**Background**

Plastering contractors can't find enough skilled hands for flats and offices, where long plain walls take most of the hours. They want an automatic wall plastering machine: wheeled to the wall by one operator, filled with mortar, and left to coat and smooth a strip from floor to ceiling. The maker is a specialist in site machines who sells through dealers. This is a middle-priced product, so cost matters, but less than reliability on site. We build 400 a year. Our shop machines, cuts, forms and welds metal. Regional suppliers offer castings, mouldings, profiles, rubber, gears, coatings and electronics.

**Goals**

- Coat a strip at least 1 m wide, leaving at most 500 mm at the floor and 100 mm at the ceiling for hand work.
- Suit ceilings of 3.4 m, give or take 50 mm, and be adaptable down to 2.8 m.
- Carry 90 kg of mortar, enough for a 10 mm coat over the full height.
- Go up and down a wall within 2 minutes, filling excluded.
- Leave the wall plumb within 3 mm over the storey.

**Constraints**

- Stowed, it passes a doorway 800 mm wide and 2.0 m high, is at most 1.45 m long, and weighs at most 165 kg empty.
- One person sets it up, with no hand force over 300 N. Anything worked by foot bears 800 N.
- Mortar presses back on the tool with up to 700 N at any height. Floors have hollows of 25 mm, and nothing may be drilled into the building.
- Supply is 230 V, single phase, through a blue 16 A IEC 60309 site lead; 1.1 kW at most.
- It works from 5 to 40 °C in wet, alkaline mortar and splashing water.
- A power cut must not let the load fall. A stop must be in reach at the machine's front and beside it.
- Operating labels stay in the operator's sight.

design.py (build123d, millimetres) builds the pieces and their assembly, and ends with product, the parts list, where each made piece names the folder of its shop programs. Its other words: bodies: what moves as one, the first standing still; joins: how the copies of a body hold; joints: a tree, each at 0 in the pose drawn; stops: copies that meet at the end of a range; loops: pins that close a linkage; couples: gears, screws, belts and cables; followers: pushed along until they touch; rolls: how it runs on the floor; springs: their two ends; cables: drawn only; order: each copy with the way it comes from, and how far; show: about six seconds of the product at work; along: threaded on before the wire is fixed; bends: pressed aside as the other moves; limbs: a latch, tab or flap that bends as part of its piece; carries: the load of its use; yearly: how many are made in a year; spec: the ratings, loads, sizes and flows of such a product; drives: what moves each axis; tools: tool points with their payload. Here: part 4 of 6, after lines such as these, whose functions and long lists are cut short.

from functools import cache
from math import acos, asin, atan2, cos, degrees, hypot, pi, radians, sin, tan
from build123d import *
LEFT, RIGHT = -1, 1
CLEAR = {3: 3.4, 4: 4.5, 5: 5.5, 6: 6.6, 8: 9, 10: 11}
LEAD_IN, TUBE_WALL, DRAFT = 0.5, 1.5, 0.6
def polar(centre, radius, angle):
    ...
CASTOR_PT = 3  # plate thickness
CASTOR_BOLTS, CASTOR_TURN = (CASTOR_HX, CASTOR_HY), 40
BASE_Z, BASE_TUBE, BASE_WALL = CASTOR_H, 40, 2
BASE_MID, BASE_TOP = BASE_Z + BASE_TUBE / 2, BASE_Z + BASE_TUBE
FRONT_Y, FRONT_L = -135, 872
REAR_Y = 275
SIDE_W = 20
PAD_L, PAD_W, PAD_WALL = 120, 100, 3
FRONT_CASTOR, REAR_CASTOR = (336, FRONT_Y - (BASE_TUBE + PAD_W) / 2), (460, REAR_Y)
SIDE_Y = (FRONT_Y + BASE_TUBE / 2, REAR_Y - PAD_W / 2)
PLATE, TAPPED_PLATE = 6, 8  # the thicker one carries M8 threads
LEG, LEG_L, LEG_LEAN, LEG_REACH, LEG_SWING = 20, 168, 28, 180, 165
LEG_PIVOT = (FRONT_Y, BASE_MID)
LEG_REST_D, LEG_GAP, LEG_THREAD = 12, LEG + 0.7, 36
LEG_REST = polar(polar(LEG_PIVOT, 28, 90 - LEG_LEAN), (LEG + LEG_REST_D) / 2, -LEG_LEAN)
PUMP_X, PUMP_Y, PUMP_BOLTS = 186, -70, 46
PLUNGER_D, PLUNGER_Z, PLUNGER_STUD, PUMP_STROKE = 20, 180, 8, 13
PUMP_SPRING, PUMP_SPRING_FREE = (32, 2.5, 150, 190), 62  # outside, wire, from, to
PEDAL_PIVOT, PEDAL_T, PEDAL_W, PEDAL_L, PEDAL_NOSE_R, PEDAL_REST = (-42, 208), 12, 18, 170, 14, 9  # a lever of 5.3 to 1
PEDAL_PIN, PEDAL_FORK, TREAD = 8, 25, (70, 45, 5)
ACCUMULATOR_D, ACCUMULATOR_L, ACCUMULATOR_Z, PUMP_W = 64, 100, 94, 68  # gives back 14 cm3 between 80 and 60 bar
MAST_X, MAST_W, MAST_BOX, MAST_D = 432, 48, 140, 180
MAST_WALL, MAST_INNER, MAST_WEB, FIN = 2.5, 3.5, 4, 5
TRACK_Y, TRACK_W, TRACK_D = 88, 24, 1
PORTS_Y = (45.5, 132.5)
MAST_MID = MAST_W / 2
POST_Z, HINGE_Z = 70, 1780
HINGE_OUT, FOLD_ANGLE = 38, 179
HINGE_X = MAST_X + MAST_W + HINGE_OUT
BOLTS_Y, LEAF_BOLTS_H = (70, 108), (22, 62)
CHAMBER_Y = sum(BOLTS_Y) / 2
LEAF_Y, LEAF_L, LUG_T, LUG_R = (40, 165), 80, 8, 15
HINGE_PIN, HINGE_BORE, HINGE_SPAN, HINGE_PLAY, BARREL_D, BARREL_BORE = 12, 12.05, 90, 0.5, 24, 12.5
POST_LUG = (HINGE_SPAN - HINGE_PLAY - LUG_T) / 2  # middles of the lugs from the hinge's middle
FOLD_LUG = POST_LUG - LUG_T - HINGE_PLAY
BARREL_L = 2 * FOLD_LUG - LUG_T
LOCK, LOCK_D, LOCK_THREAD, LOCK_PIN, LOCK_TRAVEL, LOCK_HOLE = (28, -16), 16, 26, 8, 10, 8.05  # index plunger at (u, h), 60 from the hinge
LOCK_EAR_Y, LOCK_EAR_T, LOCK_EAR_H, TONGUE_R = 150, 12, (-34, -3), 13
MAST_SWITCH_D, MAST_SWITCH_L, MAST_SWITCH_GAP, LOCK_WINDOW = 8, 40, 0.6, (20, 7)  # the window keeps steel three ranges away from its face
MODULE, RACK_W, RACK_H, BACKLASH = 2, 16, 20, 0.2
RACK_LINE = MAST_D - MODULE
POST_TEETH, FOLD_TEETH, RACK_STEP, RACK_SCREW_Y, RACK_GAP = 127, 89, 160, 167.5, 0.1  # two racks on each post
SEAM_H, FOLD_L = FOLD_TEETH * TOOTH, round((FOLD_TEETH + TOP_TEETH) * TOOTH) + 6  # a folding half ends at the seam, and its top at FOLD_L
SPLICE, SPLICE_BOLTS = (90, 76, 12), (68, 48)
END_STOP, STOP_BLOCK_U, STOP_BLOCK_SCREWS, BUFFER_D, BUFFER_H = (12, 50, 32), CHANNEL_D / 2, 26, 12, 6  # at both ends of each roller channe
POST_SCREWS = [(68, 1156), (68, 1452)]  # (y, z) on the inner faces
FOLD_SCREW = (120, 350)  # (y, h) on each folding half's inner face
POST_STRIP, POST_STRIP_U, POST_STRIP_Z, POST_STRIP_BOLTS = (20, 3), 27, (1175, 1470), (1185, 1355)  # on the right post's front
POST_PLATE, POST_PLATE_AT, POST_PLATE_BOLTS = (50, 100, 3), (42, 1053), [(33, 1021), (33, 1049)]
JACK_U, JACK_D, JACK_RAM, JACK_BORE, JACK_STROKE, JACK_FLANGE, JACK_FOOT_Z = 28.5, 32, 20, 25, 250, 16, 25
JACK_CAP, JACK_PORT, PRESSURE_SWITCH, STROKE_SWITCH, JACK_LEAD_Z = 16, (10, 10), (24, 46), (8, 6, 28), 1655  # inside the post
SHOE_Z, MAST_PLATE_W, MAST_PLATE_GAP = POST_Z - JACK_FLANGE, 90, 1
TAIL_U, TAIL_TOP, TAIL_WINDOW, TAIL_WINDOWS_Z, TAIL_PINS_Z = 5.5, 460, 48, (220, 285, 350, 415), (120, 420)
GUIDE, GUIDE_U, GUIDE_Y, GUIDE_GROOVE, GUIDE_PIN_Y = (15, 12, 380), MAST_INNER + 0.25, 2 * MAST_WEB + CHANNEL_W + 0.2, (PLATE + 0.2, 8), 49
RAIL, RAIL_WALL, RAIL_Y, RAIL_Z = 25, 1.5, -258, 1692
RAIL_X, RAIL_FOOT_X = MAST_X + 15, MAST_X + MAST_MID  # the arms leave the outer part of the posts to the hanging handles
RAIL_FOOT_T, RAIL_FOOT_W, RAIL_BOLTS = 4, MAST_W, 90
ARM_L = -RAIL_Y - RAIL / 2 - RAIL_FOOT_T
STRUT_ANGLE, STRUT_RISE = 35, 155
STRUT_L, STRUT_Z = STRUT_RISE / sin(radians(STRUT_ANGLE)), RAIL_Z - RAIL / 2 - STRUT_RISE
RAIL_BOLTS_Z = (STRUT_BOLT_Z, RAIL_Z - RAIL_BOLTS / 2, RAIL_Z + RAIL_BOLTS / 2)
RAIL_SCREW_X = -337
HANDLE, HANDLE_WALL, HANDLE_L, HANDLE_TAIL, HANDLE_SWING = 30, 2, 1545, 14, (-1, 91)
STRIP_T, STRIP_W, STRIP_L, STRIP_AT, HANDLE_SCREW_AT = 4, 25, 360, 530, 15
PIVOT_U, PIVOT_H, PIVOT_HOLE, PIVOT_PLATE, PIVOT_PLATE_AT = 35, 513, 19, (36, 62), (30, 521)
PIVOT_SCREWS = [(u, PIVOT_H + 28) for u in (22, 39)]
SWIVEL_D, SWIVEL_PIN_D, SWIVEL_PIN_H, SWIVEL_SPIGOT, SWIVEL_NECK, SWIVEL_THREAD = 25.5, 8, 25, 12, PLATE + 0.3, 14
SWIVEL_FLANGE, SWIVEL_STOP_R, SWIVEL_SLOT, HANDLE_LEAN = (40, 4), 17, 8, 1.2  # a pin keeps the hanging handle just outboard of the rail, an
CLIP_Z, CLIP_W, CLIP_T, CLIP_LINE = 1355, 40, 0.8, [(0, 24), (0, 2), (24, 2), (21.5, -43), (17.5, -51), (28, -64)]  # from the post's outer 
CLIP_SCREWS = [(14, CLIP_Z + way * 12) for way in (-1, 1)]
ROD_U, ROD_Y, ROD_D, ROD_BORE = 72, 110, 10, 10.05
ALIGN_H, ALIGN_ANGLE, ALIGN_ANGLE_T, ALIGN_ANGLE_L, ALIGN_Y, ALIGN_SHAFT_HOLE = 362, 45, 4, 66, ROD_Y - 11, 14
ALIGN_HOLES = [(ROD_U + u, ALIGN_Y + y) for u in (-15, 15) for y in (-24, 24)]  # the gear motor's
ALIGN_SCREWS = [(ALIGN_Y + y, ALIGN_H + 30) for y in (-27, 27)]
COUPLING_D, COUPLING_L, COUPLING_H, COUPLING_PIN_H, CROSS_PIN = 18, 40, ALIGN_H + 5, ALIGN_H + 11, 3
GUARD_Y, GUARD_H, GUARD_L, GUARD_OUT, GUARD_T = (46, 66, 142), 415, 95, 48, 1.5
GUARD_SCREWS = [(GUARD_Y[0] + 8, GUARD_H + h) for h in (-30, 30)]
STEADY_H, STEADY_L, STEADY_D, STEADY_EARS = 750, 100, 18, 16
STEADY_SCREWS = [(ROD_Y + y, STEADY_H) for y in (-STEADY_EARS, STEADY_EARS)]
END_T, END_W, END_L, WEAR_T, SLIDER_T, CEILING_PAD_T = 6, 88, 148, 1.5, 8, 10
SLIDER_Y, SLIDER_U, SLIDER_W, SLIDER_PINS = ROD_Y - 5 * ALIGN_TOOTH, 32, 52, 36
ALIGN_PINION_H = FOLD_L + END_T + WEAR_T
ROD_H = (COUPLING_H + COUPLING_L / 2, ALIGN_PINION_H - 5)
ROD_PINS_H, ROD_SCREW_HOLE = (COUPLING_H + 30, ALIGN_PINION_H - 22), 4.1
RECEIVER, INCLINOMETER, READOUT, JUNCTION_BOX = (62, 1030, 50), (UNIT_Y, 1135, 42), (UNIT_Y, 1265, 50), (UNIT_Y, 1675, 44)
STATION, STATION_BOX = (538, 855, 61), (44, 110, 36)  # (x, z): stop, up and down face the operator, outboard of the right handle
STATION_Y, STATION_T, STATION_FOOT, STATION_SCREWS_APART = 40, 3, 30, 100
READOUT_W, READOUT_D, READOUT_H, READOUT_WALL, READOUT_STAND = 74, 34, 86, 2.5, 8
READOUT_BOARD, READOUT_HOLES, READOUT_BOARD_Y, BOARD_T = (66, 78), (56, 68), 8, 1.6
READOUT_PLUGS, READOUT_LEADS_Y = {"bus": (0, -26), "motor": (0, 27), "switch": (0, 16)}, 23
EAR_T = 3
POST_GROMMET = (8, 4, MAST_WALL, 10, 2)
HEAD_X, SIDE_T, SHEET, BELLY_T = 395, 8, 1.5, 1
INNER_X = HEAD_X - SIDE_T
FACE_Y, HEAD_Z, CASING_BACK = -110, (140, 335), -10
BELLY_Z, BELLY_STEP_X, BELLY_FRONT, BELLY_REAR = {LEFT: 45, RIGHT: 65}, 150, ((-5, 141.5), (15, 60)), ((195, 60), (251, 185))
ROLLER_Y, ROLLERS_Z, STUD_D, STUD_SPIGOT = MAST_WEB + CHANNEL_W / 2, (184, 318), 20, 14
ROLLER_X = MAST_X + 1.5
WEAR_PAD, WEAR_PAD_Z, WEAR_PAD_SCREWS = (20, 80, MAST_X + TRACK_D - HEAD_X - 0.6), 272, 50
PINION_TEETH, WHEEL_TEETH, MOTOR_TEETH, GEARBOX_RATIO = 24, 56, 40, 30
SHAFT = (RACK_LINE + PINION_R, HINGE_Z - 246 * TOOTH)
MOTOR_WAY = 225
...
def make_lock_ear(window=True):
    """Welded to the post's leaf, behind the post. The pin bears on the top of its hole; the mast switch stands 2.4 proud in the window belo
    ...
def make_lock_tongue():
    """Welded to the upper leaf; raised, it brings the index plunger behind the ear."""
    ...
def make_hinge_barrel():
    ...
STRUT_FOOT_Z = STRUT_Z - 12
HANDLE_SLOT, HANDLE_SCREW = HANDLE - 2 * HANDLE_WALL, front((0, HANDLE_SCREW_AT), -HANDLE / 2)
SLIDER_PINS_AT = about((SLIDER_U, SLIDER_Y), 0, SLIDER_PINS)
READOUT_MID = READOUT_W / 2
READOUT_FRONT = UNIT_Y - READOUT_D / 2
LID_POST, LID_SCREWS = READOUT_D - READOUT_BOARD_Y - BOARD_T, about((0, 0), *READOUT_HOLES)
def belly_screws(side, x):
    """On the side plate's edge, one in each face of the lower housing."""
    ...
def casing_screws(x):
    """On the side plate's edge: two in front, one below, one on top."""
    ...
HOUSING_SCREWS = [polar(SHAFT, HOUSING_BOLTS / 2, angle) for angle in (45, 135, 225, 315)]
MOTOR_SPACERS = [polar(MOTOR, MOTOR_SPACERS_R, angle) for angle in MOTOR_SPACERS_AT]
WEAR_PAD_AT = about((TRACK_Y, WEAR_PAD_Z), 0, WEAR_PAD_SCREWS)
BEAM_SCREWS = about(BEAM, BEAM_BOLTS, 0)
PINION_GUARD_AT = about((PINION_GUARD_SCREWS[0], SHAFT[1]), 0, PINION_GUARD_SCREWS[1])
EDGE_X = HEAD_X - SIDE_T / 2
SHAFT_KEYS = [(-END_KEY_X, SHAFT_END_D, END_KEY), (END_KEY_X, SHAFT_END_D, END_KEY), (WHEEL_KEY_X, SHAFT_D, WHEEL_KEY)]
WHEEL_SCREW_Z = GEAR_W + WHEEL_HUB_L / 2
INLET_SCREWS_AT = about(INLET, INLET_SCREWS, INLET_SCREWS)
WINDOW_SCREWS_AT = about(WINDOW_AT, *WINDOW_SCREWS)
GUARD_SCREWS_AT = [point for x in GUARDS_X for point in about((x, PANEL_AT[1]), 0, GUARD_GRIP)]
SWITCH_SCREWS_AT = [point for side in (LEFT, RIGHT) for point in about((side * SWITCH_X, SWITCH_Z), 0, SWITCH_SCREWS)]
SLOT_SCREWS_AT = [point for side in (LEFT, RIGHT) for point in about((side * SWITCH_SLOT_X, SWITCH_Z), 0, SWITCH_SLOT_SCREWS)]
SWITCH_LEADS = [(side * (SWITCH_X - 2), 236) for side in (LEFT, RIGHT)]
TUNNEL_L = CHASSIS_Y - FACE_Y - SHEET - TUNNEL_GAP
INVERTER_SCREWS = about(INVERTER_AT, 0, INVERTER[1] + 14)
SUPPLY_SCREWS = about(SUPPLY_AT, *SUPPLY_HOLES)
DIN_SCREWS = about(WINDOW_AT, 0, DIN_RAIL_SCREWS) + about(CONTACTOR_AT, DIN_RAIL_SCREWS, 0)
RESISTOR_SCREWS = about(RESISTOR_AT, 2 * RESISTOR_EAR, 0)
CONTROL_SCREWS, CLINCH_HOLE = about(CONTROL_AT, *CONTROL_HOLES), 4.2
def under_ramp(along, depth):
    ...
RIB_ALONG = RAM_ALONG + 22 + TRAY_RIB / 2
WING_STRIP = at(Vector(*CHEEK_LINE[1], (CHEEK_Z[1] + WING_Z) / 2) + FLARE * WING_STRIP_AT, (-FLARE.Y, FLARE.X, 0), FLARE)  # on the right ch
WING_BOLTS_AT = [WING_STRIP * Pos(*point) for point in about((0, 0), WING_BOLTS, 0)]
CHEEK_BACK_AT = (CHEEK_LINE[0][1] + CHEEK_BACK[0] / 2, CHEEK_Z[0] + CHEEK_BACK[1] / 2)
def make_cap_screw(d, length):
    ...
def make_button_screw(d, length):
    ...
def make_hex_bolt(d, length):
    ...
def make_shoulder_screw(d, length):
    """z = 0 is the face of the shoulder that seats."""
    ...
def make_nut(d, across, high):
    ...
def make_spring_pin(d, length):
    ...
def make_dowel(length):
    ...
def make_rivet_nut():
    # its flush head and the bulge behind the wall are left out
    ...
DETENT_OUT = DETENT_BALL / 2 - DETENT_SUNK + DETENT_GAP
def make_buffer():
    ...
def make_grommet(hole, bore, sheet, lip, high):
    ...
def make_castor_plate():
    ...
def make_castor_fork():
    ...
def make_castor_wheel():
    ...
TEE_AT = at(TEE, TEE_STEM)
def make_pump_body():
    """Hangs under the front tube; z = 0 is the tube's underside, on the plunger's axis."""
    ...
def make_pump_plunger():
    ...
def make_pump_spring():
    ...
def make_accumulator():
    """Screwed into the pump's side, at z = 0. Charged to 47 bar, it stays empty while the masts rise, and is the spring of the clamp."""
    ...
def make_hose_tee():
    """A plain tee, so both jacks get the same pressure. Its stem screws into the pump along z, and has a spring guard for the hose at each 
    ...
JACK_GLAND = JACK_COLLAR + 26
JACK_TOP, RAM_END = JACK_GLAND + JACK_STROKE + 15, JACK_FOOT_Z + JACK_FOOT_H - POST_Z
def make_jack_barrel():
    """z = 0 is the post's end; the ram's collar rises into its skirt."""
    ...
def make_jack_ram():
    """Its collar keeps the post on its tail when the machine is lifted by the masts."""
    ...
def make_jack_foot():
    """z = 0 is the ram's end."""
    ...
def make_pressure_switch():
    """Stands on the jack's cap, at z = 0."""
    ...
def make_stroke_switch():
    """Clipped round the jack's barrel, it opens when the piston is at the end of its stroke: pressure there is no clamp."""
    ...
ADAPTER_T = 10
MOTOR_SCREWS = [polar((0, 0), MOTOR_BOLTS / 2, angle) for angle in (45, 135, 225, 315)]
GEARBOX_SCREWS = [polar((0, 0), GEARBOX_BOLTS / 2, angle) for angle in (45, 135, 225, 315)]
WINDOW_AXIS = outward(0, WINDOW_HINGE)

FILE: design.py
def make_window_lid():
    low, high = WINDOW[2], WINDOW_LID_H
    with BuildPart() as lid:
        block((-25.5, 25.5), (-21, 21), (low, high))
        block((-23.5, 23.5), (-19, 19), (low, high - 2), Mode.SUBTRACT)
        block((-17, 17), (21, WINDOW_HINGE[0]), (low + 0.5, WINDOW_HINGE[1] + 2.5))
        rod(5, -17, 17, WINDOW_AXIS)
        rod(3, -23, 23, WINDOW_AXIS)
    return lid.part


BUTTON_DEEP, LAMP_DEEP, BARREL_DEEP, SOCKET_DEEP = 37, 42, 22, 20
KEY_BLOCK, STOP_BLOCK, ISOLATOR_BLOCK = (30, 40, 45), (30, 38, 47), (43, 43, 50)  # the last is the depth behind the panel


def panel_device(*bezel, depth=BARREL_DEEP):
    """A 22 mm device whose bezel, points (diameter, z), stands on the panel at z = 0."""
    # its cap, knob or key barrel is drawn as one with it
    with BuildPart() as device:
        spin((0, -depth), (20, -depth), (20, -13), (22, -13), (22, 0), *bezel, (0, bezel[-1][1]))
    return device.part


def make_contact_block(size):
    """Clips over the barrel behind the nut."""
    with BuildPart() as contacts:
        block((-size[0] / 2, size[0] / 2), (-size[1] / 2, size[1] / 2), (-size[2], -14))
        rod(20, -BARREL_DEEP, -14, mode=Mode.SUBTRACT)
    return contacts.part


def make_push_button():
    return panel_device((25, 0), (25, 2.2), (17, 2.2), (17, 5.2), depth=BUTTON_DEEP)


def make_lamp():
    return panel_device((29, 0), (29, 4), (26, 4), (26, 9), (16, 12), depth=LAMP_DEEP)

def make_stop_button():
    return panel_device((29.5, 0), (29.5, 11), (20, 11), (20, 20), (40, 20), (40, 32), (26, 39))


def make_key_switch():
    with BuildPart() as switch:
        add(panel_device((30, 0), (30, 9), (19, 9), (19, 11)))
        block((-1, 1), (-5, 5), (6, 11), Mode.SUBTRACT)
    return switch.part


def make_isolator():
    with BuildPart() as switch:
        add(panel_device((44, 0), (44, 5), (30, 5), (30, 12)))
        block((-4, 4), (-18, 18), (12, 28))
    return switch.part


def make_socket():
    # drawn as one with the coiled cable's plug
    return panel_device((28, 0), (28, 4), (25, 4), (25, 18), (14, 28), depth=SOCKET_DEEP)


def make_inlet():
    """IEC 60309 angled inlet, 16 A; its mouth looks down, along -y."""
    out = FACE_Y - SHEET - COUPLER_Y
    with BuildPart() as inlet:
        add(holed_plate((75, 75, 5), CLEAR[4], about((0, 0), INLET_SCREWS, INLET_SCREWS), 6))
        rod(INLET_HOLE - 2, -20, out)
        rod(50, -30, 24, at((0, 0, out), (0, 1, 0)))
    return inlet.part


COUPLER_END = -178


def make_coupler():
    with BuildPart() as coupler:
        spin((0, -30), (52, -30), (52, -58), (46, -62), (42, -140), (34, -146), (34, -168), (20, COUPLER_END), (0, COUPLER_END))
    return coupler.part


def make_guard_handle():
    half = GUARD_GRIP / 2
    with BuildPart() as handle:
        way = Plane.YZ * Wire(path([(-half, 0), (-half, 32, 10), (half, 32, 10), (half, 0)], False))
        with BuildSketch():
            with Locations((0, -half)):
                Circle(4)
        sweep(path=way)
        drill(4, 10, *(at((0, y, 0), (0, 0, -1)) for y in (-half, half)))
    return handle.part


SWITCH_D = 25


def make_limit_switch():
    with BuildPart() as switch:
        Box(28, 64, SWITCH_D, align=UP)
        fillet(switch.edges().filter_by(Axis.Z), 3)
        block((-9, 9), (32, 54), (3, 22))
        drill(6.1, 18, at((9, *SWITCH_SHAFT), (1, 0, 0)))
        drill(CLEAR[4], SWITCH_D, *(at((*point, SWITCH_D)) for point in about((0, 0), 0, SWITCH_SCREWS)))
    return switch.part


def make_switch_lever():
    """Along z from the switch's middle; the trip arm's finger presses its roller down."""
    end, roller = ARM_X + ARM_T - SWITCH_X, ARM_X - 0.5 - SWITCH_X
    with BuildPart() as lever:
        spin((0, -10), (8, -10), (8, -9.1), (6, -9.1), (6, 9.1), (10, 9.1), (10, roller), (0, roller))
        with BuildSketch(Plane.XY.offset(roller)):
            wrap((0, 0, 5), (SWITCH_LEVER, 0, 4))
        extrude(amount=-2.5)
        rod(SWITCH_ROLLER_D, roller, end, Pos(SWITCH_LEVER, 0))
    return lever.part


# Where every copy stands: the left side's copies come first

DOWNWARD, REARWARD = (0, 0, -1), (0, 1, 0)
MAST = Pos(MAST_X, 0, HINGE_Z)
FOLD = Pos(HINGE_X, 0, HINGE_Z) * Rot(0, FOLD_ANGLE, 0) * Pos(MAST_X - HINGE_X, 0, 0)
CASTORS = [Pos(side * x, y, BASE_Z) for side in (LEFT, RIGHT) for x, y in (FRONT_CASTOR, REAR_CASTOR)]
FORKS = [castor * Rot(0, 0, CASTOR_TURN) for castor in CASTORS]
CASTOR_HOLES = [castor * Pos(*point) for castor in CASTORS for point in about((0, 0), *CASTOR_BOLTS)]
LEG_X = FRONT_L / 2 + TAPPED_PLATE
LEG_AT = at((LEG_X + LEG / 2, *LEG_PIVOT), (0, sin(radians(LEG_LEAN)), cos(radians(LEG_LEAN))))
PUMP_AT = Pos(PUMP_X, PUMP_Y, BASE_Z)
PEDAL_AT = outward(PUMP_X, PEDAL_PIVOT, -1, 180 - PEDAL_REST)
TONGUE_Y = LEAF_Y[1] - LUG_T / 2
LOCK_FACE = FOLD * at((LOCK[0], LEAF_Y[1], LOCK[1]), REARWARD)
GUIDES_AT = [Pos(MAST_X, GUIDE_Y, GUIDE_Z), Pos(MAST_X, 2 * CHAMBER_Y - GUIDE_Y, GUIDE_Z) * Rot(180, 0, 0)]
SIDE_X = MAST_X - MAST_PLATE_GAP - PLATE - SIDE_W / 2
STATION_AT = front(STATION[:2], STATION_Y)
JACK_AT = Pos(MAST_X + JACK_U, CHAMBER_Y, POST_Z)
READOUT_AT = Pos(MAST_X + MAST_W, READOUT_FRONT + READOUT_D, READOUT[1]) * Rot(0, 0, -DRAFT) * Pos(READOUT_STAND, -READOUT_D, 0)  # its drafted feet lie flat on the post
READOUT_FACES = both(READOUT_AT * front((READOUT_MID, 0), READOUT_BOARD_Y), own="x")
READOUT_LID = READOUT_AT * at((READOUT_MID, READOUT_D, 0), REARWARD)
ROD_AT = FOLD * Pos(ROD_U, ROD_Y, 0)
SLIDER_AT = FOLD * Pos(SLIDER_U, SLIDER_Y, FOLD_L + END_T)

# Each handle slopes down to rest on the far trip arm; the right one lies over the left.
PIVOT = (FOLD * Pos(PIVOT_U, -PLATE, PIVOT_H)).position
HANDLE_RUN, HANDLE_DROP = PIVOT.X + ARM_X + ARM_T, PIVOT.Z - ARM_TOP
HANDLE_SLOPE = atan2(HANDLE_DROP, HANDLE_RUN) - asin(HANDLE / 2 / hypot(HANDLE_RUN, HANDLE_DROP))
HANDLE_CROSSING = PIVOT.X / cos(HANDLE_SLOPE) - HANDLE / 2 / tan(HANDLE_SLOPE) + 1.5 * HANDLE_WALL
HANDLE_LAP = degrees(atan2(HANDLE, HANDLE_CROSSING))
SWIVEL_AT = at(PIVOT, (0, -1, 0), (-sin(HANDLE_SLOPE), 0, cos(HANDLE_SLOPE)))
HANDLE_AT = [SWIVEL_AT * at((0, 0, SWIVEL_PIN_H), (0, cos(radians(lap)), sin(radians(lap)))) for lap in (0, HANDLE_LAP)]
STRIPS_AT = [place * Pos((HANDLE + STRIP_T) / 2, 0, STRIP_AT) for place in HANDLE_AT]

SHAFT_AT = outward(0, SHAFT, turn=180)
GEARBOX_AT = outward(GEARBOX_X, MOTOR)
GEAR_GUARD_AT = outward(MOTOR_PLATE_X, SHAFT, turn=MOTOR_WAY)
STATOR_AT = GEARBOX_AT * Pos(0, 0, GEARBOX_L)
HALF_TOOTH = 180 / MOTOR_TEETH
RAM_DOWN = Vector(0, *polar((0, 0), 1, 270 - RAM_LEAN))
RAM_AT = at((RAM_X, *RAM_FOOT), -RAM_DOWN, (0, *polar((0, 0), 1, -RAM_LEAN)))
TRAY_AT, TROWEL_AT = Pos(0, *TRAY_PIVOT), Pos(0, *TROWEL_PIVOT) * Rot(-TROWEL_LEAN, 0, 0)
VIBRATOR_PADS = [TRAY_AT * at((0, *under_ramp(TRAY_VIBRATOR_ALONG, 0)), (0, *polar((0, 0), 1, RAMP_ANGLE - 90))), TROWEL_AT * front((0, TROWEL_VIBRATOR_Z), TROWEL_BACK)]
LINK_TURN = degrees(atan2(LINK_PIN[1] - CRANK_PIN[1], LINK_PIN[0] - CRANK_PIN[0]))
PANEL_Y, SWITCH_AT = FACE_Y - SHEET, front((SWITCH_X, SWITCH_Z), FACE_Y - SWITCH_PLATE[2])
WASHER_T, PLAIN_WASHER_T = {6: 1.6, 8: 4}, 1.6
DIN_RAILS_AT = [front(WINDOW_AT, CHASSIS_Y - BREAKER_SPACER[2]) * Rot(0, 0, 90), front(CONTACTOR_AT, CHASSIS_Y)]
EARTH_STUD_AT = at((*CASING_EARTH, HEAD_Z[0]), x=(0, -1, 0))


def lifted(places, by):
    return [place * Pos(0, 0, by) for place in places]


def key_place(z, d, key):
    return SHAFT_AT * at((d / 2 - key[3], 0, z), (1, 0, 0), (0, 0, 1))


def on_chassis(points, off=0):
    return [front(point, CHASSIS_Y - off) for point in points]


def behind_chassis(points):
    return [at((x, CHASSIS_Y + CHASSIS_T, z), REARWARD) for x, z in points]


def inside_face(points):
    return [at((x, FACE_Y + SHEET, z), REARWARD) for x, z in points]


def on_flags(points):
    """On the inner faces of the left post and of the right upper mast; points: (y, h) for each side."""
    return [twin(MAST * outward(0, point, -1)) for point in points[LEFT]] + [FOLD * outward(0, point, -1) for point in points[RIGHT]]


def on_post(points, off=0):
    """At points (u, z) on the right post's front."""
    return [front((MAST_X + u, z), -off) for u, z in points]


PLACES = {
    "Front tube": [outward(0, (FRONT_Y, BASE_MID))],
    "Rear tube": [outward(0, (REAR_Y, BASE_MID))],
    "Side tube": both(at((SIDE_X, sum(SIDE_Y) / 2, BASE_MID), REARWARD)),
    "Castor pad": [castor * outward(0, (0, BASE_TUBE / 2)) for castor in CASTORS],
    "Mast plate": both(outward(SIDE_X + SIDE_W / 2, (CHAMBER_Y, sum(MAST_PLATE_Z) / 2))),
    "Post shoe": both(Pos(MAST_X, CHAMBER_Y, SHOE_Z)),
    "Post tail": both(outward(MAST_X + TAIL_U, (CHAMBER_Y, 0)), own="x"),
    "Guide strip": both(*GUIDES_AT, own="z"),
    "Guide pin": both(*(outward(MAST_X + GUIDE_U + 0.5, point) for point in GUIDE_PINS)),
    "Outrigger plate": both(outward(LEG_X - TAPPED_PLATE / 2, LEG_PIVOT), own="z"),
    "Outrigger clamp": both(outward(LEG_X + LEG_GAP + PLATE / 2, LEG_PIVOT), own="z"),
    "Outrigger rest": both(*(outward(LEG_X, point) for point in (LEG_PIVOT, LEG_REST))),
    "Outrigger screw": both(*(outward(LEG_X + LEG_GAP + PLATE, point) for point in (LEG_PIVOT, LEG_REST))),
    "Wave washer": both(outward(LEG_X + LEG + 0.1, LEG_PIVOT)),
    "Outrigger leg": both(LEG_AT),
    "Outrigger foot": both(LEG_AT * Pos(0, 0, LEG_REACH - 6.4)),
    "Outrigger nut": both(LEG_AT * Pos(0, 0, LEG_L)),
    "Castor plate": CASTORS,
    "Castor fork": FORKS,
    "Castor wheel": FORKS,
    "Castor bolt": [hole * at((0, 0, -CASTOR_PT), DOWNWARD) for hole in CASTOR_HOLES],
    "Castor nut": lifted(CASTOR_HOLES, PAD_WALL),
    "Pump body": [PUMP_AT],
    "Pump plunger": [PUMP_AT],
    "Plunger cap": [Pos(PUMP_X, PUMP_Y, PLUNGER_Z)],
    "Pedal": [PEDAL_AT],
    "Pedal tread": [PEDAL_AT * at((PEDAL_L - TREAD[1] / 2, PEDAL_W / 2, 0), (0, 1, 0), (0, 0, 1))],
    "Pedal screw": [outward(PUMP_X - PEDAL_FORK / 2, PEDAL_PIVOT)],
    "Pedal nut": [outward(PUMP_X - PEDAL_FORK / 2, PEDAL_PIVOT, -1)],
    "Pump spring": [Pos(PUMP_X, PUMP_Y, PUMP_SPRING[2])],
    "Hose tee": [TEE_AT],
    "Accumulator": [outward(PUMP_X + PUMP_W / 2, (PUMP_Y, ACCUMULATOR_Z))],
    "Pump sleeve": [Pos(x, y, BASE_Z) for x, y in about((PUMP_X, FRONT_Y), PUMP_BOLTS, 0)],
    "Pump bolt": [Pos(x, y, BASE_TOP) for x, y in about((PUMP_X, FRONT_Y), PUMP_BOLTS, 0)],

    "Left post": [twin(MAST, "x")],
    "Right post": [MAST],
    "Post rack": both(*(MAST * outward(-RACK_W / 2, (RACK_LINE, h)) for h in POST_RACKS_H), own="z"),
    "Post rack screw": both(*(MAST * outward(FIN, point) for point in POST_RACK_SCREWS)),
    "Post rack dowel": both(*(MAST * outward(FIN, point, -1) for point in POST_RACK_DOWELS)),
    "Mast pin": both(*(mast * Pos(MAST_MID, y, h) for mast, h in ((MAST, 0), (FOLD, SEAM_H)) for y in PORTS_Y)),
    "Stop block": both(*(mast * front((STOP_BLOCK_U, h), MAST_WEB) for mast, h in zip((MAST, FOLD), STOP_BLOCKS_H))),
    "Post block screw": both(*(MAST * front(point, 0) for point in STOP_BLOCK_AT[0])),
    "Upper block screw": both(*(FOLD * front(point, 0) for point in STOP_BLOCK_AT[1])),
    "Buffer": both(*(mast * at((STOP_BLOCK_U, ROLLER_Y, h - way * END_STOP[1] / 2), (0, 0, way)) for mast, h, way in zip((MAST, FOLD), STOP_BLOCKS_H, (-1, 1)))),
    "Flag": on_flags({side: [(SENSOR_AT[0], h) for h in FLAGS_H[side]] for side in FLAGS_H}),
    "Flag screw": lifted(on_flags(FLAG_SCREWS_AT), FLAG[2]),
    "Post screw": both(*(outward(MAST_X, point, -1) for point in POST_SCREWS)),
    "Post strip": on_post([POST_STRIP_AT]),
    "Label strip": on_post([LABEL_STRIP_AT]),
    "Post plate": on_post([POST_PLATE_AT]),
    "Strip rivet nut": on_post(STRIP_BOLTS),
    "Strip bolt": on_post(STRIP_BOLTS, POST_STRIP[1]),
    "Jack barrel": both(JACK_AT),
    "Jack ram": both(JACK_AT),
    "Jack foot": both(JACK_AT * Pos(0, 0, RAM_END)),
    "Jack screw": both(*(at((MAST_X + MAST_MID, y, POST_Z - JACK_FLANGE), DOWNWARD) for y in PORTS_Y)),
    "Pressure switch": both(JACK_AT * Pos(0, 0, JACK_TOP + JACK_CAP)),
    "Stroke switch": both(JACK_AT * Pos(0, 0, JACK_GLAND + 8), own="x"),
    "Post grommet": both(outward(MAST_X + MAST_W, (CHAMBER_Y, JACK_LEAD_Z))),
    "Hinge leaf": both(MAST * outward(MAST_W, (CHAMBER_Y, -LEAF_H)), FOLD * outward(MAST_W, (CHAMBER_Y, LEAF_H))),
    "Hinge nut plate": both(MAST * outward(MAST_W - MAST_WALL - TAPPED_PLATE, (CHAMBER_Y, -LEAF_H)), FOLD * outward(MAST_W - MAST_WALL - TAPPED_PLATE, (CHAMBER_Y, LEAF_H))),
    "Keeper screw": both(MAST * outward(MAST_W, (CHAMBER_Y, -LEAF_H)), FOLD * outward(MAST_W, (CHAMBER_Y, LEAF_H))),
    "Post leaf screw": both(*(MAST * outward(MAST_W + PLATE, (y, -h)) for y in BOLTS_Y for h in LEAF_BOLTS_H)),
    "Fold leaf screw": both(*(FOLD * outward(MAST_W + PLATE, (y, h)) for y in BOLTS_Y for h in LEAF_BOLTS_H)),
    "Post lug": both(*(front((HINGE_X, HINGE_Z), CHAMBER_Y + way * POST_LUG) for way in (-1, 1)), own="z"),
    "Fold lug": both(*(FOLD * front((HINGE_X - MAST_X, 0), CHAMBER_Y + way * FOLD_LUG) for way in (-1, 1)), own="z"),
    "Hinge barrel": both(front((HINGE_X, HINGE_Z), CHAMBER_Y + BARREL_L / 2)),
    "Hinge pin": both(front((HINGE_X, HINGE_Z), CHAMBER_Y + HINGE_SPAN / 2)),
    "Hinge nut": both(at((HINGE_X, CHAMBER_Y + HINGE_SPAN / 2, HINGE_Z), REARWARD)),
    "Lock ear": both(MAST * front((0, 0), LOCK_EAR_Y), own="z"),
    "Lock tongue": both(FOLD * front((0, 0), TONGUE_Y), own="z"),
    "Lock body": both(LOCK_FACE * Pos(0, 0, LOCK_THREAD - LUG_T)),
    "Lock pin": both(LOCK_FACE * Pos(0, 0, LOCK_THREAD - LUG_T)),
    "Lock nut": both(LOCK_FACE * Rot(0, 0, 30)),
    "Mast switch": both(MAST * Pos(LOCK[0], LOCK_EAR_Y, LOCK[1] - LOCK_PIN / 2 - MAST_SWITCH_GAP)),
    "Mast switch nut": both(MAST * at((LOCK[0], LOCK_EAR_Y, LOCK_EAR_H[0]), DOWNWARD)),
    "Line receiver": both(outward(MAST_X + MAST_W, RECEIVER[:2])),
    "Inclinometer": both(outward(MAST_X + MAST_W, INCLINOMETER[:2])),
    "Junction box": both(outward(MAST_X + MAST_W, JUNCTION_BOX[:2])),
    "Control station": [STATION_AT],
    "Station stop": [STATION_AT * Pos(0, 30, STATION_BOX[2])],
    "Stop station": [twin(STATION_AT, "x")],
    "Stop station button": [twin(STATION_AT, "x") * Pos(0, 30, STATION_BOX[2])],
    "Station screw": both(*(front(point, STATION_Y - EAR_T) for point in STATION_SCREWS)),
    "Station bracket": both(Pos(MAST_X + MAST_W, 0, STATION[1]), own="z"),
    "Bracket screw": both(*(outward(MAST_X + MAST_W + STATION_T, point) for point in BRACKET_SCREWS)),
    "Handle clip": both(Pos(MAST_X + MAST_W, 0, CLIP_Z), own="z"),
    "Clip screw": both(*(outward(MAST_X + MAST_W + CLIP_T, point) for point in CLIP_SCREWS)),
    "Readout housing": both(READOUT_AT, own="z"),
    "Readout grommet": both(*(READOUT_AT * at((READOUT_MID, READOUT_LEADS_Y, way * READOUT_H / 2), (0, 0, way)) for way in (-1, 1))),
    "Readout board": lifted(READOUT_FACES, -BOARD_T),
    "Readout digits": READOUT_FACES,
    "Readout lid": both(READOUT_LID),
    "Readout screw": both(*(READOUT_LID * Pos(*point) for point in LID_SCREWS)),
    "Unit screw": both(*(MAST * outward(MAST_W + EAR_T, point) for point in UNIT_SCREWS)),

    "Rail": [outward(0, (RAIL_Y, RAIL_Z))],
    "Rail arm": both(at((RAIL_X, -RAIL_FOOT_T - ARM_L / 2, RAIL_Z), REARWARD)),
    "Rail strut": both(at((RAIL_X, -RAIL_FOOT_T, STRUT_Z), (0, *polar((0, 0), 1, 180 - STRUT_ANGLE)), (0, *polar((0, 0), 1, 90 - STRUT_ANGLE))) * Pos(0, 0, STRUT_L / 2)),
    "Rail foot": both(front((RAIL_FOOT_X, RAIL_Z), 0), own="x"),
    "Strut foot": both(front((RAIL_FOOT_X, STRUT_FOOT_Z), 0), own="x"),
    "Rail rivet nut": both(*(front((RAIL_FOOT_X, z), 0) for z in RAIL_BOLTS_Z)),
    "Rail screw": both(*(front((RAIL_FOOT_X, z), -RAIL_FOOT_T) for z in RAIL_BOLTS_Z)),
    "Rail pin": [Pos(0, RAIL_Y, RAIL_Z + RAIL / 2)],
    "Rail pin screw": [at((0, RAIL_Y, RAIL_Z - RAIL / 2), DOWNWARD)],
    "Rail top screw": [Pos(RAIL_SCREW_X, RAIL_Y, RAIL_Z + RAIL / 2)],

    "Left upper mast": [twin(FOLD, "x")],
    "Right upper mast": [FOLD],
    "Upper rack": both(FOLD * outward(-RACK_W / 2, (RACK_LINE, FOLD_RACK_H)), own="z"),

    "Upper rack screw": both(*(FOLD * outward(FIN, point) for point in FOLD_RACK_SCREWS)),
    "Upper rack dowel": both(*(FOLD * outward(FIN, point, -1) for point in FOLD_RACK_DOWELS)),
    "Fold screw": both(FOLD * outward(0, FOLD_SCREW, -1)),
    "Left mast top": [twin(FOLD, "x")],
    "Right mast top": [FOLD],
    "Top rack": both(FOLD * outward(-RACK_W / 2, (RACK_LINE, TOP_RACK_H)), own="z"),
    "Top rack screw": both(*(FOLD * outward(FIN, point) for point in TOP_RACK_SCREWS)),
    "Top rack dowel": both(*(FOLD * outward(FIN, point, -1) for point in TOP_RACK_DOWELS)),
    "Splice plate": both(FOLD * outward(MAST_W - MAST_WALL - SPLICE[2], (CHAMBER_Y, SEAM_H))),
    "Splice screw": both(*(FOLD * outward(MAST_W, point) for row in SPLICE_SCREWS for point in row)),
    "Pivot plate": both(FOLD * front(PIVOT_PLATE_AT, -PLATE / 2), own="z"),
    "Pivot rivet nut": both(*(FOLD * front(point, 0) for point in PIVOT_SCREWS)),
    "Swivel stop": both(FOLD * front((PIVOT_U, PIVOT_H - SWIVEL_STOP_R), 0)),
    "Pivot plate screw": both(*(FOLD * front(point, -PLATE) for point in PIVOT_SCREWS)),
    "Swivel": both(SWIVEL_AT),
    "Swivel washer": both(SWIVEL_AT * at((0, 0, -SWIVEL_NECK), DOWNWARD)),
    "Swivel screw": both(SWIVEL_AT * at((0, 0, -SWIVEL_NECK - WASHER_T[6]), DOWNWARD)),
    "Handle pin": both(SWIVEL_AT * outward(-HANDLE / 2, (0, SWIVEL_PIN_H))),
    "Handle": [twin(HANDLE_AT[0], "x"), HANDLE_AT[1]],
    "Handle strip": [twin(STRIPS_AT[0]), STRIPS_AT[1]],
    "Handle screw": [twin(HANDLE_AT[0] * HANDLE_SCREW), HANDLE_AT[1] * HANDLE_SCREW],
    "Motor angle": both(FOLD * Pos(MAST_W, ALIGN_Y, ALIGN_H)),
    "Motor angle screw": both(*(FOLD * outward(MAST_W + ALIGN_ANGLE_T, point) for point in ALIGN_SCREWS)),
    "Align motor": both(ROD_AT * Pos(0, 0, ALIGN_H), own="x"),
    "Align motor shaft": both(ROD_AT * Pos(0, 0, ALIGN_H), own="x"),
    "Align motor screw": both(*(FOLD * Pos(*point, ALIGN_H + ALIGN_ANGLE_T) for point in ALIGN_HOLES)),
    "Coupling": both(ROD_AT * Pos(0, 0, COUPLING_H), own="x"),
    "Align rod": both(ROD_AT * Pos(0, 0, ROD_H[0])),
    "Spring pin": both(ROD_AT * front((0, ROD_PINS_H[1]), 8)),
    "Coupling screw": both(ROD_AT * at((0, COUPLING_D / 2, ROD_PINS_H[0]), REARWARD)),
    "Coupling pin": both(ROD_AT * front((0, COUPLING_PIN_H), 8)),
    "Motor guard": both(FOLD * Pos(MAST_W, 0, GUARD_H), own="z"),
    "Guard screw": both(*(FOLD * outward(MAST_W + GUARD_T, point) for point in GUARD_SCREWS)),
    "Rod steady": both(FOLD * Pos(MAST_W, ROD_Y, STEADY_H)),
    "Steady screw": both(*(FOLD * outward(MAST_W + EAR_T, point) for point in STEADY_SCREWS)),
    "Left end plate": [twin(FOLD * Pos(0, 0, FOLD_L), "x")],
    "Right end plate": [FOLD * Pos(0, 0, FOLD_L)],
    "End plate screw": both(*(FOLD * Pos(MAST_MID, y, FOLD_L + END_T) for y in PORTS_Y)),
    "Pinion bush": both(ROD_AT * Pos(0, 0, FOLD_L + END_T)),
    "Align pinion": both(ROD_AT * Pos(0, 0, ALIGN_PINION_H)),
    "Wear sheet": both(SLIDER_AT),
    "Slider": both(SLIDER_AT * Pos(0, 0, WEAR_T + SLIDER_T / 2)),
    "Ceiling pad": both(SLIDER_AT * Pos(0, 0, WEAR_T + SLIDER_T)),
    "Slider screw": both(*(FOLD * Pos(*point, FOLD_L + END_T) for point in SLIDER_PINS_AT)),

    "Left side plate": [Pos(-EDGE_X, 0, 0)],
    "Right side plate": [Pos(EDGE_X, 0, 0)],
    "Tie bar": [outward(0, TIE)],
    "Tie screw": both(outward(HEAD_X, TIE)),
    "Beam": [outward(0, BEAM)],
    "Beam end": both(outward(INNER_X - PLATE, BEAM)),
    "Beam lug": [outward(x, RAM_FOOT) for x in RAM_LUGS_X],
    "Beam screw": both(*(outward(HEAD_X, point) for point in BEAM_SCREWS)),
    "Roller stud": both(*(outward(HEAD_X, (ROLLER_Y, z)) for z in ROLLERS_Z)),
    "Stud washer": both(*(outward(INNER_X, (ROLLER_Y, z), -1) for z in ROLLERS_Z)),
    "Stud screw": both(*(outward(INNER_X - WASHER_T[8], (ROLLER_Y, z), -1) for z in ROLLERS_Z)),
    "Roller inner ring": both(*(outward(ROLLER_X, (ROLLER_Y, z)) for z in ROLLERS_Z)),
    "Guide roller": both(*(outward(ROLLER_X, (ROLLER_Y, z)) for z in ROLLERS_Z)),
    "Wear pad": both(outward(HEAD_X, (TRACK_Y, WEAR_PAD_Z))),
    "Wear pad screw": both(*(outward(INNER_X, point, -1) for point in WEAR_PAD_AT)),
    "Bearing housing": both(outward(HEAD_X, SHAFT)),
    "Housing screw": both(*(outward(HEAD_X + HOUSING_FLANGE_T, point) for point in HOUSING_SCREWS)),
    "Shaft bearing outer ring": both(outward(HEAD_X, SHAFT)),
    "Shaft bearing inner ring": both(outward(HEAD_X, SHAFT)),
    "Cross shaft": [SHAFT_AT],
    "Pinion key": [key_place(*key) for key in SHAFT_KEYS[:2]],
    "Wheel key": [key_place(*SHAFT_KEYS[2])],
    "Rack pinion": both(SHAFT_AT * Pos(0, 0, PINION_X[0])),
    "Pinion washer": [*both(outward(PINION_X[1], SHAFT)), outward(GEAR_X, MOTOR, -1)],
    "Pinion screw": lifted([*both(outward(PINION_X[1], SHAFT)), outward(GEAR_X, MOTOR, -1)], WASHER_T[6]),
    "Pinion guard": both(Pos(HEAD_X, 0, SHAFT[1]), own="z"),
    "Pinion guard back": both(Pos(HEAD_X, 0, SHAFT[1]), own="z"),
    "Pinion guard screw": both(*(outward(HEAD_X + SHEET, point) for point in PINION_GUARD_AT)),
    "Gear wheel": [SHAFT_AT * Pos(0, 0, GEAR_X)],
    "Wheel set screw": [SHAFT_AT * at((0, WHEEL_HUB / 2, GEAR_X + WHEEL_SCREW_Z), (0, 1, 0))],
    "Motor pinion": [outward(GEAR_X, MOTOR, turn=HALF_TOOTH)],
    "Motor plate": [outward(MOTOR_PLATE_X, MOTOR)],
    "Gear guard": [GEAR_GUARD_AT],
    "Gear guard rim": [GEAR_GUARD_AT],
    "Motor spacer": [outward(-INNER_X, point) for point in MOTOR_SPACERS],
    "Motor plate washer": [place for point in MOTOR_SPACERS for place in (outward(-HEAD_X, point, -1), outward(GEARBOX_X, point))],
    "Motor plate screw": [outward(-HEAD_X - PLAIN_WASHER_T, point, -1) for point in MOTOR_SPACERS],
    "Motor plate nut": [outward(GEARBOX_X + PLAIN_WASHER_T, point) for point in MOTOR_SPACERS],
    "Gearbox case": [GEARBOX_AT],
    "Gearbox output": [GEARBOX_AT * Rot(0, 0, HALF_TOOTH)],
    "Gearbox input": [GEARBOX_AT],
    "Gearbox screw": [GEARBOX_AT * at((*point, -SIDE_T), DOWNWARD) for point in GEARBOX_SCREWS],
    "Motor stator": [STATOR_AT],
    "Motor rotor": [STATOR_AT],
    "Motor brake": [STATOR_AT],
    "Motor cowl": [STATOR_AT],
    "Motor screw": [STATOR_AT * at((*point, -ADAPTER_T), DOWNWARD) for point in MOTOR_SCREWS],

    "Actuator housing": [RAM_AT],
    "Actuator rod": [RAM_AT],
    "Actuator pin": [outward(RAM_X - 15, point) for point in (RAM_FOOT, RAM_HEAD)],
    "Actuator nut": [outward(RAM_X - 15, point, -1) for point in (RAM_FOOT, RAM_HEAD)],
    "Tray pan": [TRAY_AT],
    "Tray wall": [TRAY_AT * Pos(side * (TRAY_X + TRAY_WALL_T / 2), 0, 0) for side in (LEFT, RIGHT)],
    "Tray rib": [TRAY_AT * outward(0, under_ramp(RIB_ALONG, TRAY_RIB / 2), turn=RAMP_ANGLE)],
    "Tray lug": [TRAY_AT * Pos(x, 0, 0) for x in RAM_LUGS_X],
    "Tray boss": both(outward(TRAY_X + TRAY_WALL_T, TRAY_PIVOT)),
    "Tray bush": both(outward(INNER_X, TRAY_PIVOT, -1)),
    "Tray screw": both(outward(TRAY_BOSS_X, TRAY_PIVOT)),
    "Vibrator pad": VIBRATOR_PADS,
    "Vibrator": lifted(VIBRATOR_PADS, VIBRATOR_PAD[2]),
    "Vibrator screw": [pad * Pos(*point, VIBRATOR_PAD[2] + VIBRATOR_FOOT) for pad in VIBRATOR_PADS for point in about((0, 0), VIBRATOR_BOLTS, 0)],
    "Left cheek": [Pos()],
    "Right cheek": [Pos()],
    "Cheek back": both(outward(CHEEK_LINE[0][0] + CHEEK_T + CHEEK_BACK[2] / 2, CHEEK_BACK_AT), own="z"),
    "Cheek spacer": both(*(outward(INNER_X, point, -1) for point in CHEEK_SCREWS)),
    "Cheek screw": both(*(outward(CHEEK_LINE[0][0] + CHEEK_SQUEEZE, point, -1) for point in CHEEK_SCREWS)),
    "Left wing plate": [Pos()],
    "Right wing plate": [Pos()],
    "Wing strip": both(WING_STRIP, own="x"),
    "Wing screw": both(*(Pos(EDGE_X, y, WING_Z + WING_T) for y in WING_SCREWS_Y)),
    "Cheek washer": both(*(place * at((0, 0, CHEEK_SQUEEZE - CHEEK_T), DOWNWARD) for place in WING_BOLTS_AT)),
    "Wing bolt": both(*(place * at((0, 0, CHEEK_SQUEEZE - CHEEK_T - WASHER_T[6]), DOWNWARD) for place in WING_BOLTS_AT)),
    "Wing nut": both(*lifted(WING_BOLTS_AT, WING_T)),

    "Trowel": [TROWEL_AT],
    "Trowel apron": [TROWEL_AT],
    "Trowel tube": [TROWEL_AT * outward(0, (TROWEL_BACK - TROWEL_TUBE[0] / 2, TROWEL_TUBE_Z))],
    "Trowel end": [TROWEL_AT * Pos(side * (TROWEL_L - TROWEL_T) / 2, 0, 0) for side in (LEFT, RIGHT)],
    "Trowel bracket": [TROWEL_AT * Pos(side * (BRACKET_X + BRACKET_T / 2), 0, 0) for side in (LEFT, RIGHT)],
    "Trowel bush": both(outward(BRACKET_X, TROWEL_PIVOT, -1)),
    "Trowel screw": both(outward(HEAD_X, TROWEL_PIVOT)),
    "Trowel nut": both(outward(INNER_X, TROWEL_PIVOT, -1)),
    "Trip shaft": [outward(0, TRIP)],
    "Trip bush": both(outward(HEAD_X, TRIP)),
    "Trip shim": both(outward(HEAD_X + 1, TRIP)),
    "Detent body": both(outward(ARM_X - DETENT_GAP, DETENT)),
    "Detent ball": both(outward(ARM_X - DETENT_GAP - DETENT_STROKE + DETENT_OUT, DETENT)),
    "Trip arm": both(outward(ARM_X + ARM_T / 2, TRIP), own="z"),
    "Grip pin": both(outward(ARM_X + ARM_T, GRIP_PIN, -1)),
    "Trip washer": both(outward(ARM_X + ARM_T, TRIP)),
    "Trip screw": both(outward(ARM_X + ARM_T + WASHER_T[6], TRIP)),
    "Stop screw": both(*(outward(HEAD_X, point) for point in ARM_STOPS)),
    "Trip roller": both(outward(ARM_X - 0.2, ARM_TIP, -1)),
    "Trip roller screw": both(outward(ARM_X, ARM_TIP, -1)),
    "Arm nut": both(outward(ARM_X + ARM_T, ARM_TIP), outward(ARM_X, CRANK_PIN, -1)),
    "Trip link": both(outward(LINK_X, CRANK_PIN, turn=LINK_TURN)),
    "Link bush": both(*(outward(LINK_X, point, -1) for point in (CRANK_PIN, LINK_PIN))),
    "Link screw": both(outward(ARM_X + ARM_T, CRANK_PIN), outward(BRACKET_X + BRACKET_T, LINK_PIN)),

    "Chassis": [Pos()],
    "Chassis screw": both(*(outward(INNER_X - CHASSIS_T, point, -1) for point in CHASSIS_SCREWS)),
    "Grommet": on_chassis(GROMMETS.values()),
    "Motor grommet": on_chassis([MOTOR_GROMMET_AT]),
    "Tunnel seal": on_chassis([(PUMP_X, HEAD_Z[0])]),
    "Braking resistor": [behind_chassis([RESISTOR_AT])[0] * Rot(0, 0, 90)],
    "Resistor screw": lifted(behind_chassis(RESISTOR_SCREWS), EAR_T),
    "Earth lug": [*on_chassis([EARTH]), EARTH_STUD_AT * Pos(0, 0, SHEET)],
    "Earth screw": on_chassis([EARTH], LUG_SHEET),
    "Earth stud": [EARTH_STUD_AT],
    "Earth nut": [*behind_chassis([EARTH]), EARTH_STUD_AT * Pos(0, 0, SHEET + LUG_SHEET)],
    "Floor sensor": [outward(-SENSOR_X, SENSOR_AT, -1)],
    "Top sensor": [outward(SENSOR_X, SENSOR_AT)],
    "Sensor nut": both(outward(HEAD_X, SENSOR_AT), outward(INNER_X, SENSOR_AT, -1)),
    "Inverter": on_chassis([INVERTER_AT]),
    "Power supply": on_chassis([SUPPLY_AT]),
    "Supply screw": behind_chassis(SUPPLY_SCREWS),
    "DIN rail": DIN_RAILS_AT,
    "RCBO": DIN_RAILS_AT[:1],
    "Contactor": DIN_RAILS_AT[1:],
    "Switchgear screw": on_chassis(INVERTER_SCREWS, EAR_T) + on_chassis(DIN_SCREWS[2:], 1),
    "Breaker spacer": on_chassis(DIN_SCREWS[:2]),
    "Breaker screw": on_chassis(DIN_SCREWS[:2], BREAKER_SPACER[2] + 1),
    "Standoff": on_chassis(CONTROL_SCREWS, -CHASSIS_T),
    "Control board": on_chassis([CONTROL_AT], STANDOFF - CHASSIS_T),
    "Board screw": on_chassis(CONTROL_SCREWS, STANDOFF - CHASSIS_T + BOARD_T),
    "Casing": [Pos()],
    "Casing seal": [Pos(0, CASING_BACK - SEAL[0] / 2, HEAD_Z[1] - SHEET)],
    "Tunnel half": [front((PUMP_X, HEAD_Z[0] + SHEET), FACE_Y + SHEET + TUNNEL_L / 2) * Rot(0, turn, 0) for turn in (0, 180)],
    "Casing screw": both(*lifted(casing_screws(EDGE_X)[:3], SHEET)),
    "Trim": [at((0, PANEL_Y, HEAD_Z[1] + SHEET), (-1, 0, 0))],
    "Trim screw": both(*lifted(casing_screws(EDGE_X)[3:], 2 * SHEET)),
    "Deep housing": [Pos()],
    "Shallow housing": [Pos()],
    "Housing step": [Pos(BELLY_STEP_X, 0, 0)],
    "Lower housing screw": lifted([*belly_screws(LEFT, -EDGE_X), *belly_screws(RIGHT, EDGE_X)], BELLY_T),
    "Panel": [front(PANEL_AT)],
    "Name plate": [front(NAME_PLATE_AT)],
    "Blind grommet": [front(BLIND_GROMMET_AT)],
    "Front screw": [front(point) for point in FRONT_SCREWS],
    "Window frame": [front(WINDOW_AT)],
    "Window lid": [front(WINDOW_AT)],
    "Window screw": [front(point, FACE_Y - WINDOW[2]) for point in WINDOW_SCREWS_AT],
    "Push button": [front(point, PANEL_Y) for point in BUTTONS],
    "Green lamp": [front(GREEN_LAMP, PANEL_Y)],
    "Isolator": [front(ISOLATOR, PANEL_Y)],
    "Isolator contacts": [front(ISOLATOR, PANEL_Y)],
    "Violet lamp": [front(VIOLET_LAMP)],
    "Key switch": [front(KEY_SWITCH)],
    "Key contacts": [front(KEY_SWITCH)],
    "Stop button": [front(STOP_BUTTON)],
    "Stop contacts": [front(STOP_BUTTON)],
    "Mast socket": [front(point) for point in SOCKETS],
    "Button nut": inside_face(BUTTONS + SOCKETS),
    "Panel nut": inside_face([GREEN_LAMP, ISOLATOR, VIOLET_LAMP, KEY_SWITCH, STOP_BUTTON]),
    "Inlet": [front(INLET, PANEL_Y)],
    "Coupler": [Pos(INLET[0], COUPLER_Y, INLET[1])],
    "Inlet screw": [front(point, PANEL_Y - 5) for point in INLET_SCREWS_AT],
    "Guard handle": [front((x, PANEL_AT[1])) for x in GUARDS_X],
    "Guard handle screw": inside_face(GUARD_SCREWS_AT),
    "Switch plate": both(front((SWITCH_X, SWITCH_Z))),
    "Switch plate screw": [front(point, FACE_Y - SWITCH_PLATE[2]) for point in SLOT_SCREWS_AT],
    "Limit switch": both(SWITCH_AT, own="x"),
    "Switch lever": both(outward(SWITCH_X, (SWITCH_AT.position.Y - SWITCH_SHAFT[1], SWITCH_Z + SWITCH_SHAFT[0]), turn=90 - SWITCH_LEAN - SWITCH_SWING)),
    "Lead grommet": [front(point) for point in SWITCH_LEADS],
    "Switch screw": [front(point, FACE_Y - SWITCH_PLATE[2] - SWITCH_D) for point in SWITCH_SCREWS_AT],
    "Flap": [Pos()],
    "Flap screw": [front(point, FACE_Y - FLAP_T) for point in FLAP_SCREWS],
}


def placed(name, piece):
    return [place * piece for place in PLACES[name]]

if __name__ == "__main__":
    assembly = Compound(children=[
        *placed("Front tube", make_front_tube()),  # Front tube
        *placed("Pump sleeve", make_pump_sleeve()),  # Pump sleeve
        *placed("Rear tube", make_rear_tube()),  # Rear tube
        *placed("Side tube", make_side_tube()),  # Side tube
        *placed("Castor pad", make_castor_pad()),  # Castor pad
        *placed("Mast plate", make_mast_plate()),  # Mast plate
        *placed("Post shoe", make_post_shoe()),  # Post shoe
        *placed("Post tail", make_post_tail()),  # Post tail
        *placed("Guide strip", make_guide_strip()),  # Guide strip
        *placed("Guide pin", make_spring_pin(CROSS_PIN, 14)),  # Guide pin
        *placed("Outrigger plate", make_outrigger_plate()),  # Outrigger plate
        *placed("Outrigger clamp", make_outrigger_clamp()),  # Outrigger clamp
        *placed("Outrigger rest", make_outrigger_rest()),  # Outrigger rest
        *placed("Wave washer", sleeve(24, 13, 0.5)),  # Wave washer
        *placed("Outrigger screw", make_cap_screw(8, 35)),  # Outrigger screw
        *placed("Outrigger leg", make_outrigger_leg()),  # Outrigger leg
        *placed("Outrigger foot", make_hex_bolt(10, 40)),  # Outrigger foot
        *placed("Outrigger nut", make_nut(10, 16, 5)),  # Outrigger nut
        *placed("Castor plate", make_castor_plate()),  # Castor plate
        *placed("Castor fork", make_castor_fork()),  # Castor fork
        *placed("Castor wheel", make_castor_wheel()),  # Castor wheel
        *placed("Castor bolt", make_hex_bolt(8, 18)),  # Castor bolt
        *placed("Castor nut", make_nut(8, 13, 9.2)),  # Castor nut
        *placed("Pump body", make_pump_body()),  # Pump body
        *placed("Pump plunger", make_pump_plunger()),  # Pump plunger
        *placed("Plunger cap", make_plunger_cap()),  # Plunger cap
        *placed("Pedal", make_pedal()),  # Pedal
        *placed("Pedal tread", make_pedal_tread()),  # Pedal tread
        *placed("Pedal screw", make_shoulder_screw(PEDAL_PIN, PEDAL_FORK)),  # Pedal screw
        *placed("Pedal nut", make_nut(6, 10, 7)),  # Pedal nut
        *placed("Pump spring", make_pump_spring()),  # Pump spring
        *placed("Hose tee", make_hose_tee()),  # Hose tee
        *placed("Accumulator", make_accumulator()),  # Accumulator
        *placed("Pump bolt", make_hex_bolt(8, 55)),  # Pump bolt
        *placed("Left post", make_post(LEFT)),  # Left post
        *placed("Right post", make_post(RIGHT)),  # Right post
        *placed("Post rack", make_rack(POST_TEETH)),  # Post rack
        *placed("Post rack screw", make_cap_screw(6, 20)),  # Post rack screw
        *placed("Post rack dowel", make_dowel(20)),  # Post rack dowel
        *placed("Mast pin", make_mast_pin()),  # Mast pin
        *placed("Stop block", make_stop_block()),  # Stop block
        *placed("Post block screw", make_button_screw(6, 16)),  # Post block screw
        *placed("Upper block screw", make_button_screw(6, 16)),  # Upper block screw
        *placed("Buffer", make_buffer()),  # Buffer
        *placed("Flag", make_flag()),  # Flag
        *placed("Flag screw", make_button_screw(4, 6)),  # Flag screw
        *placed("Post screw", make_button_screw(4, 6)),  # Post screw
        *placed("Post strip", make_post_strip()),  # Post strip
        *placed("Label strip", make_label_strip()),  # Label strip
        *placed("Post plate", make_post_plate()),  # Post plate
        *placed("Strip rivet nut", make_rivet_nut()),  # Strip rivet nut
        *placed("Strip bolt", make_hex_bolt(6, 16)),  # Strip bolt
        *placed("Jack barrel", make_jack_barrel()),  # Jack barrel
        *placed("Jack ram", make_jack_ram()),  # Jack ram
        *placed("Jack foot", make_jack_foot()),  # Jack foot
        *placed("Jack screw", make_cap_screw(6, 30)),  # Jack screw
        *placed("Pressure switch", make_pressure_switch()),  # Pressure switch
        *placed("Stroke switch", make_stroke_switch()),  # Stroke switch
        *placed("Post grommet", make_grommet(*POST_GROMMET)),  # Post grommet
        *placed("Hinge leaf", make_hinge_leaf()),  # Hinge leaf
        *placed("Hinge nut plate", make_hinge_nut_plate()),  # Hinge nut plate
        *placed("Keeper screw", make_button_screw(5, 10)),  # Keeper screw
        *placed("Post leaf screw", make_cap_screw(8, 18)),  # Post leaf screw
        *placed("Fold leaf screw", make_cap_screw(8, 18)),  # Fold leaf screw
        *placed("Post lug", make_post_lug()),  # Post lug
        *placed("Fold lug", make_fold_lug()),  # Fold lug
        *placed("Hinge barrel", make_hinge_barrel()),  # Hinge barrel
        *placed("Hinge pin", make_shoulder_screw(HINGE_PIN, HINGE_SPAN)),  # Hinge pin
        *placed("Hinge nut", make_nut(10, 16, 11.4)),  # Hinge nut
        *placed("Lock ear", make_lock_ear()),  # Lock ear
        *placed("Lock tongue", make_lock_tongue()),  # Lock tongue
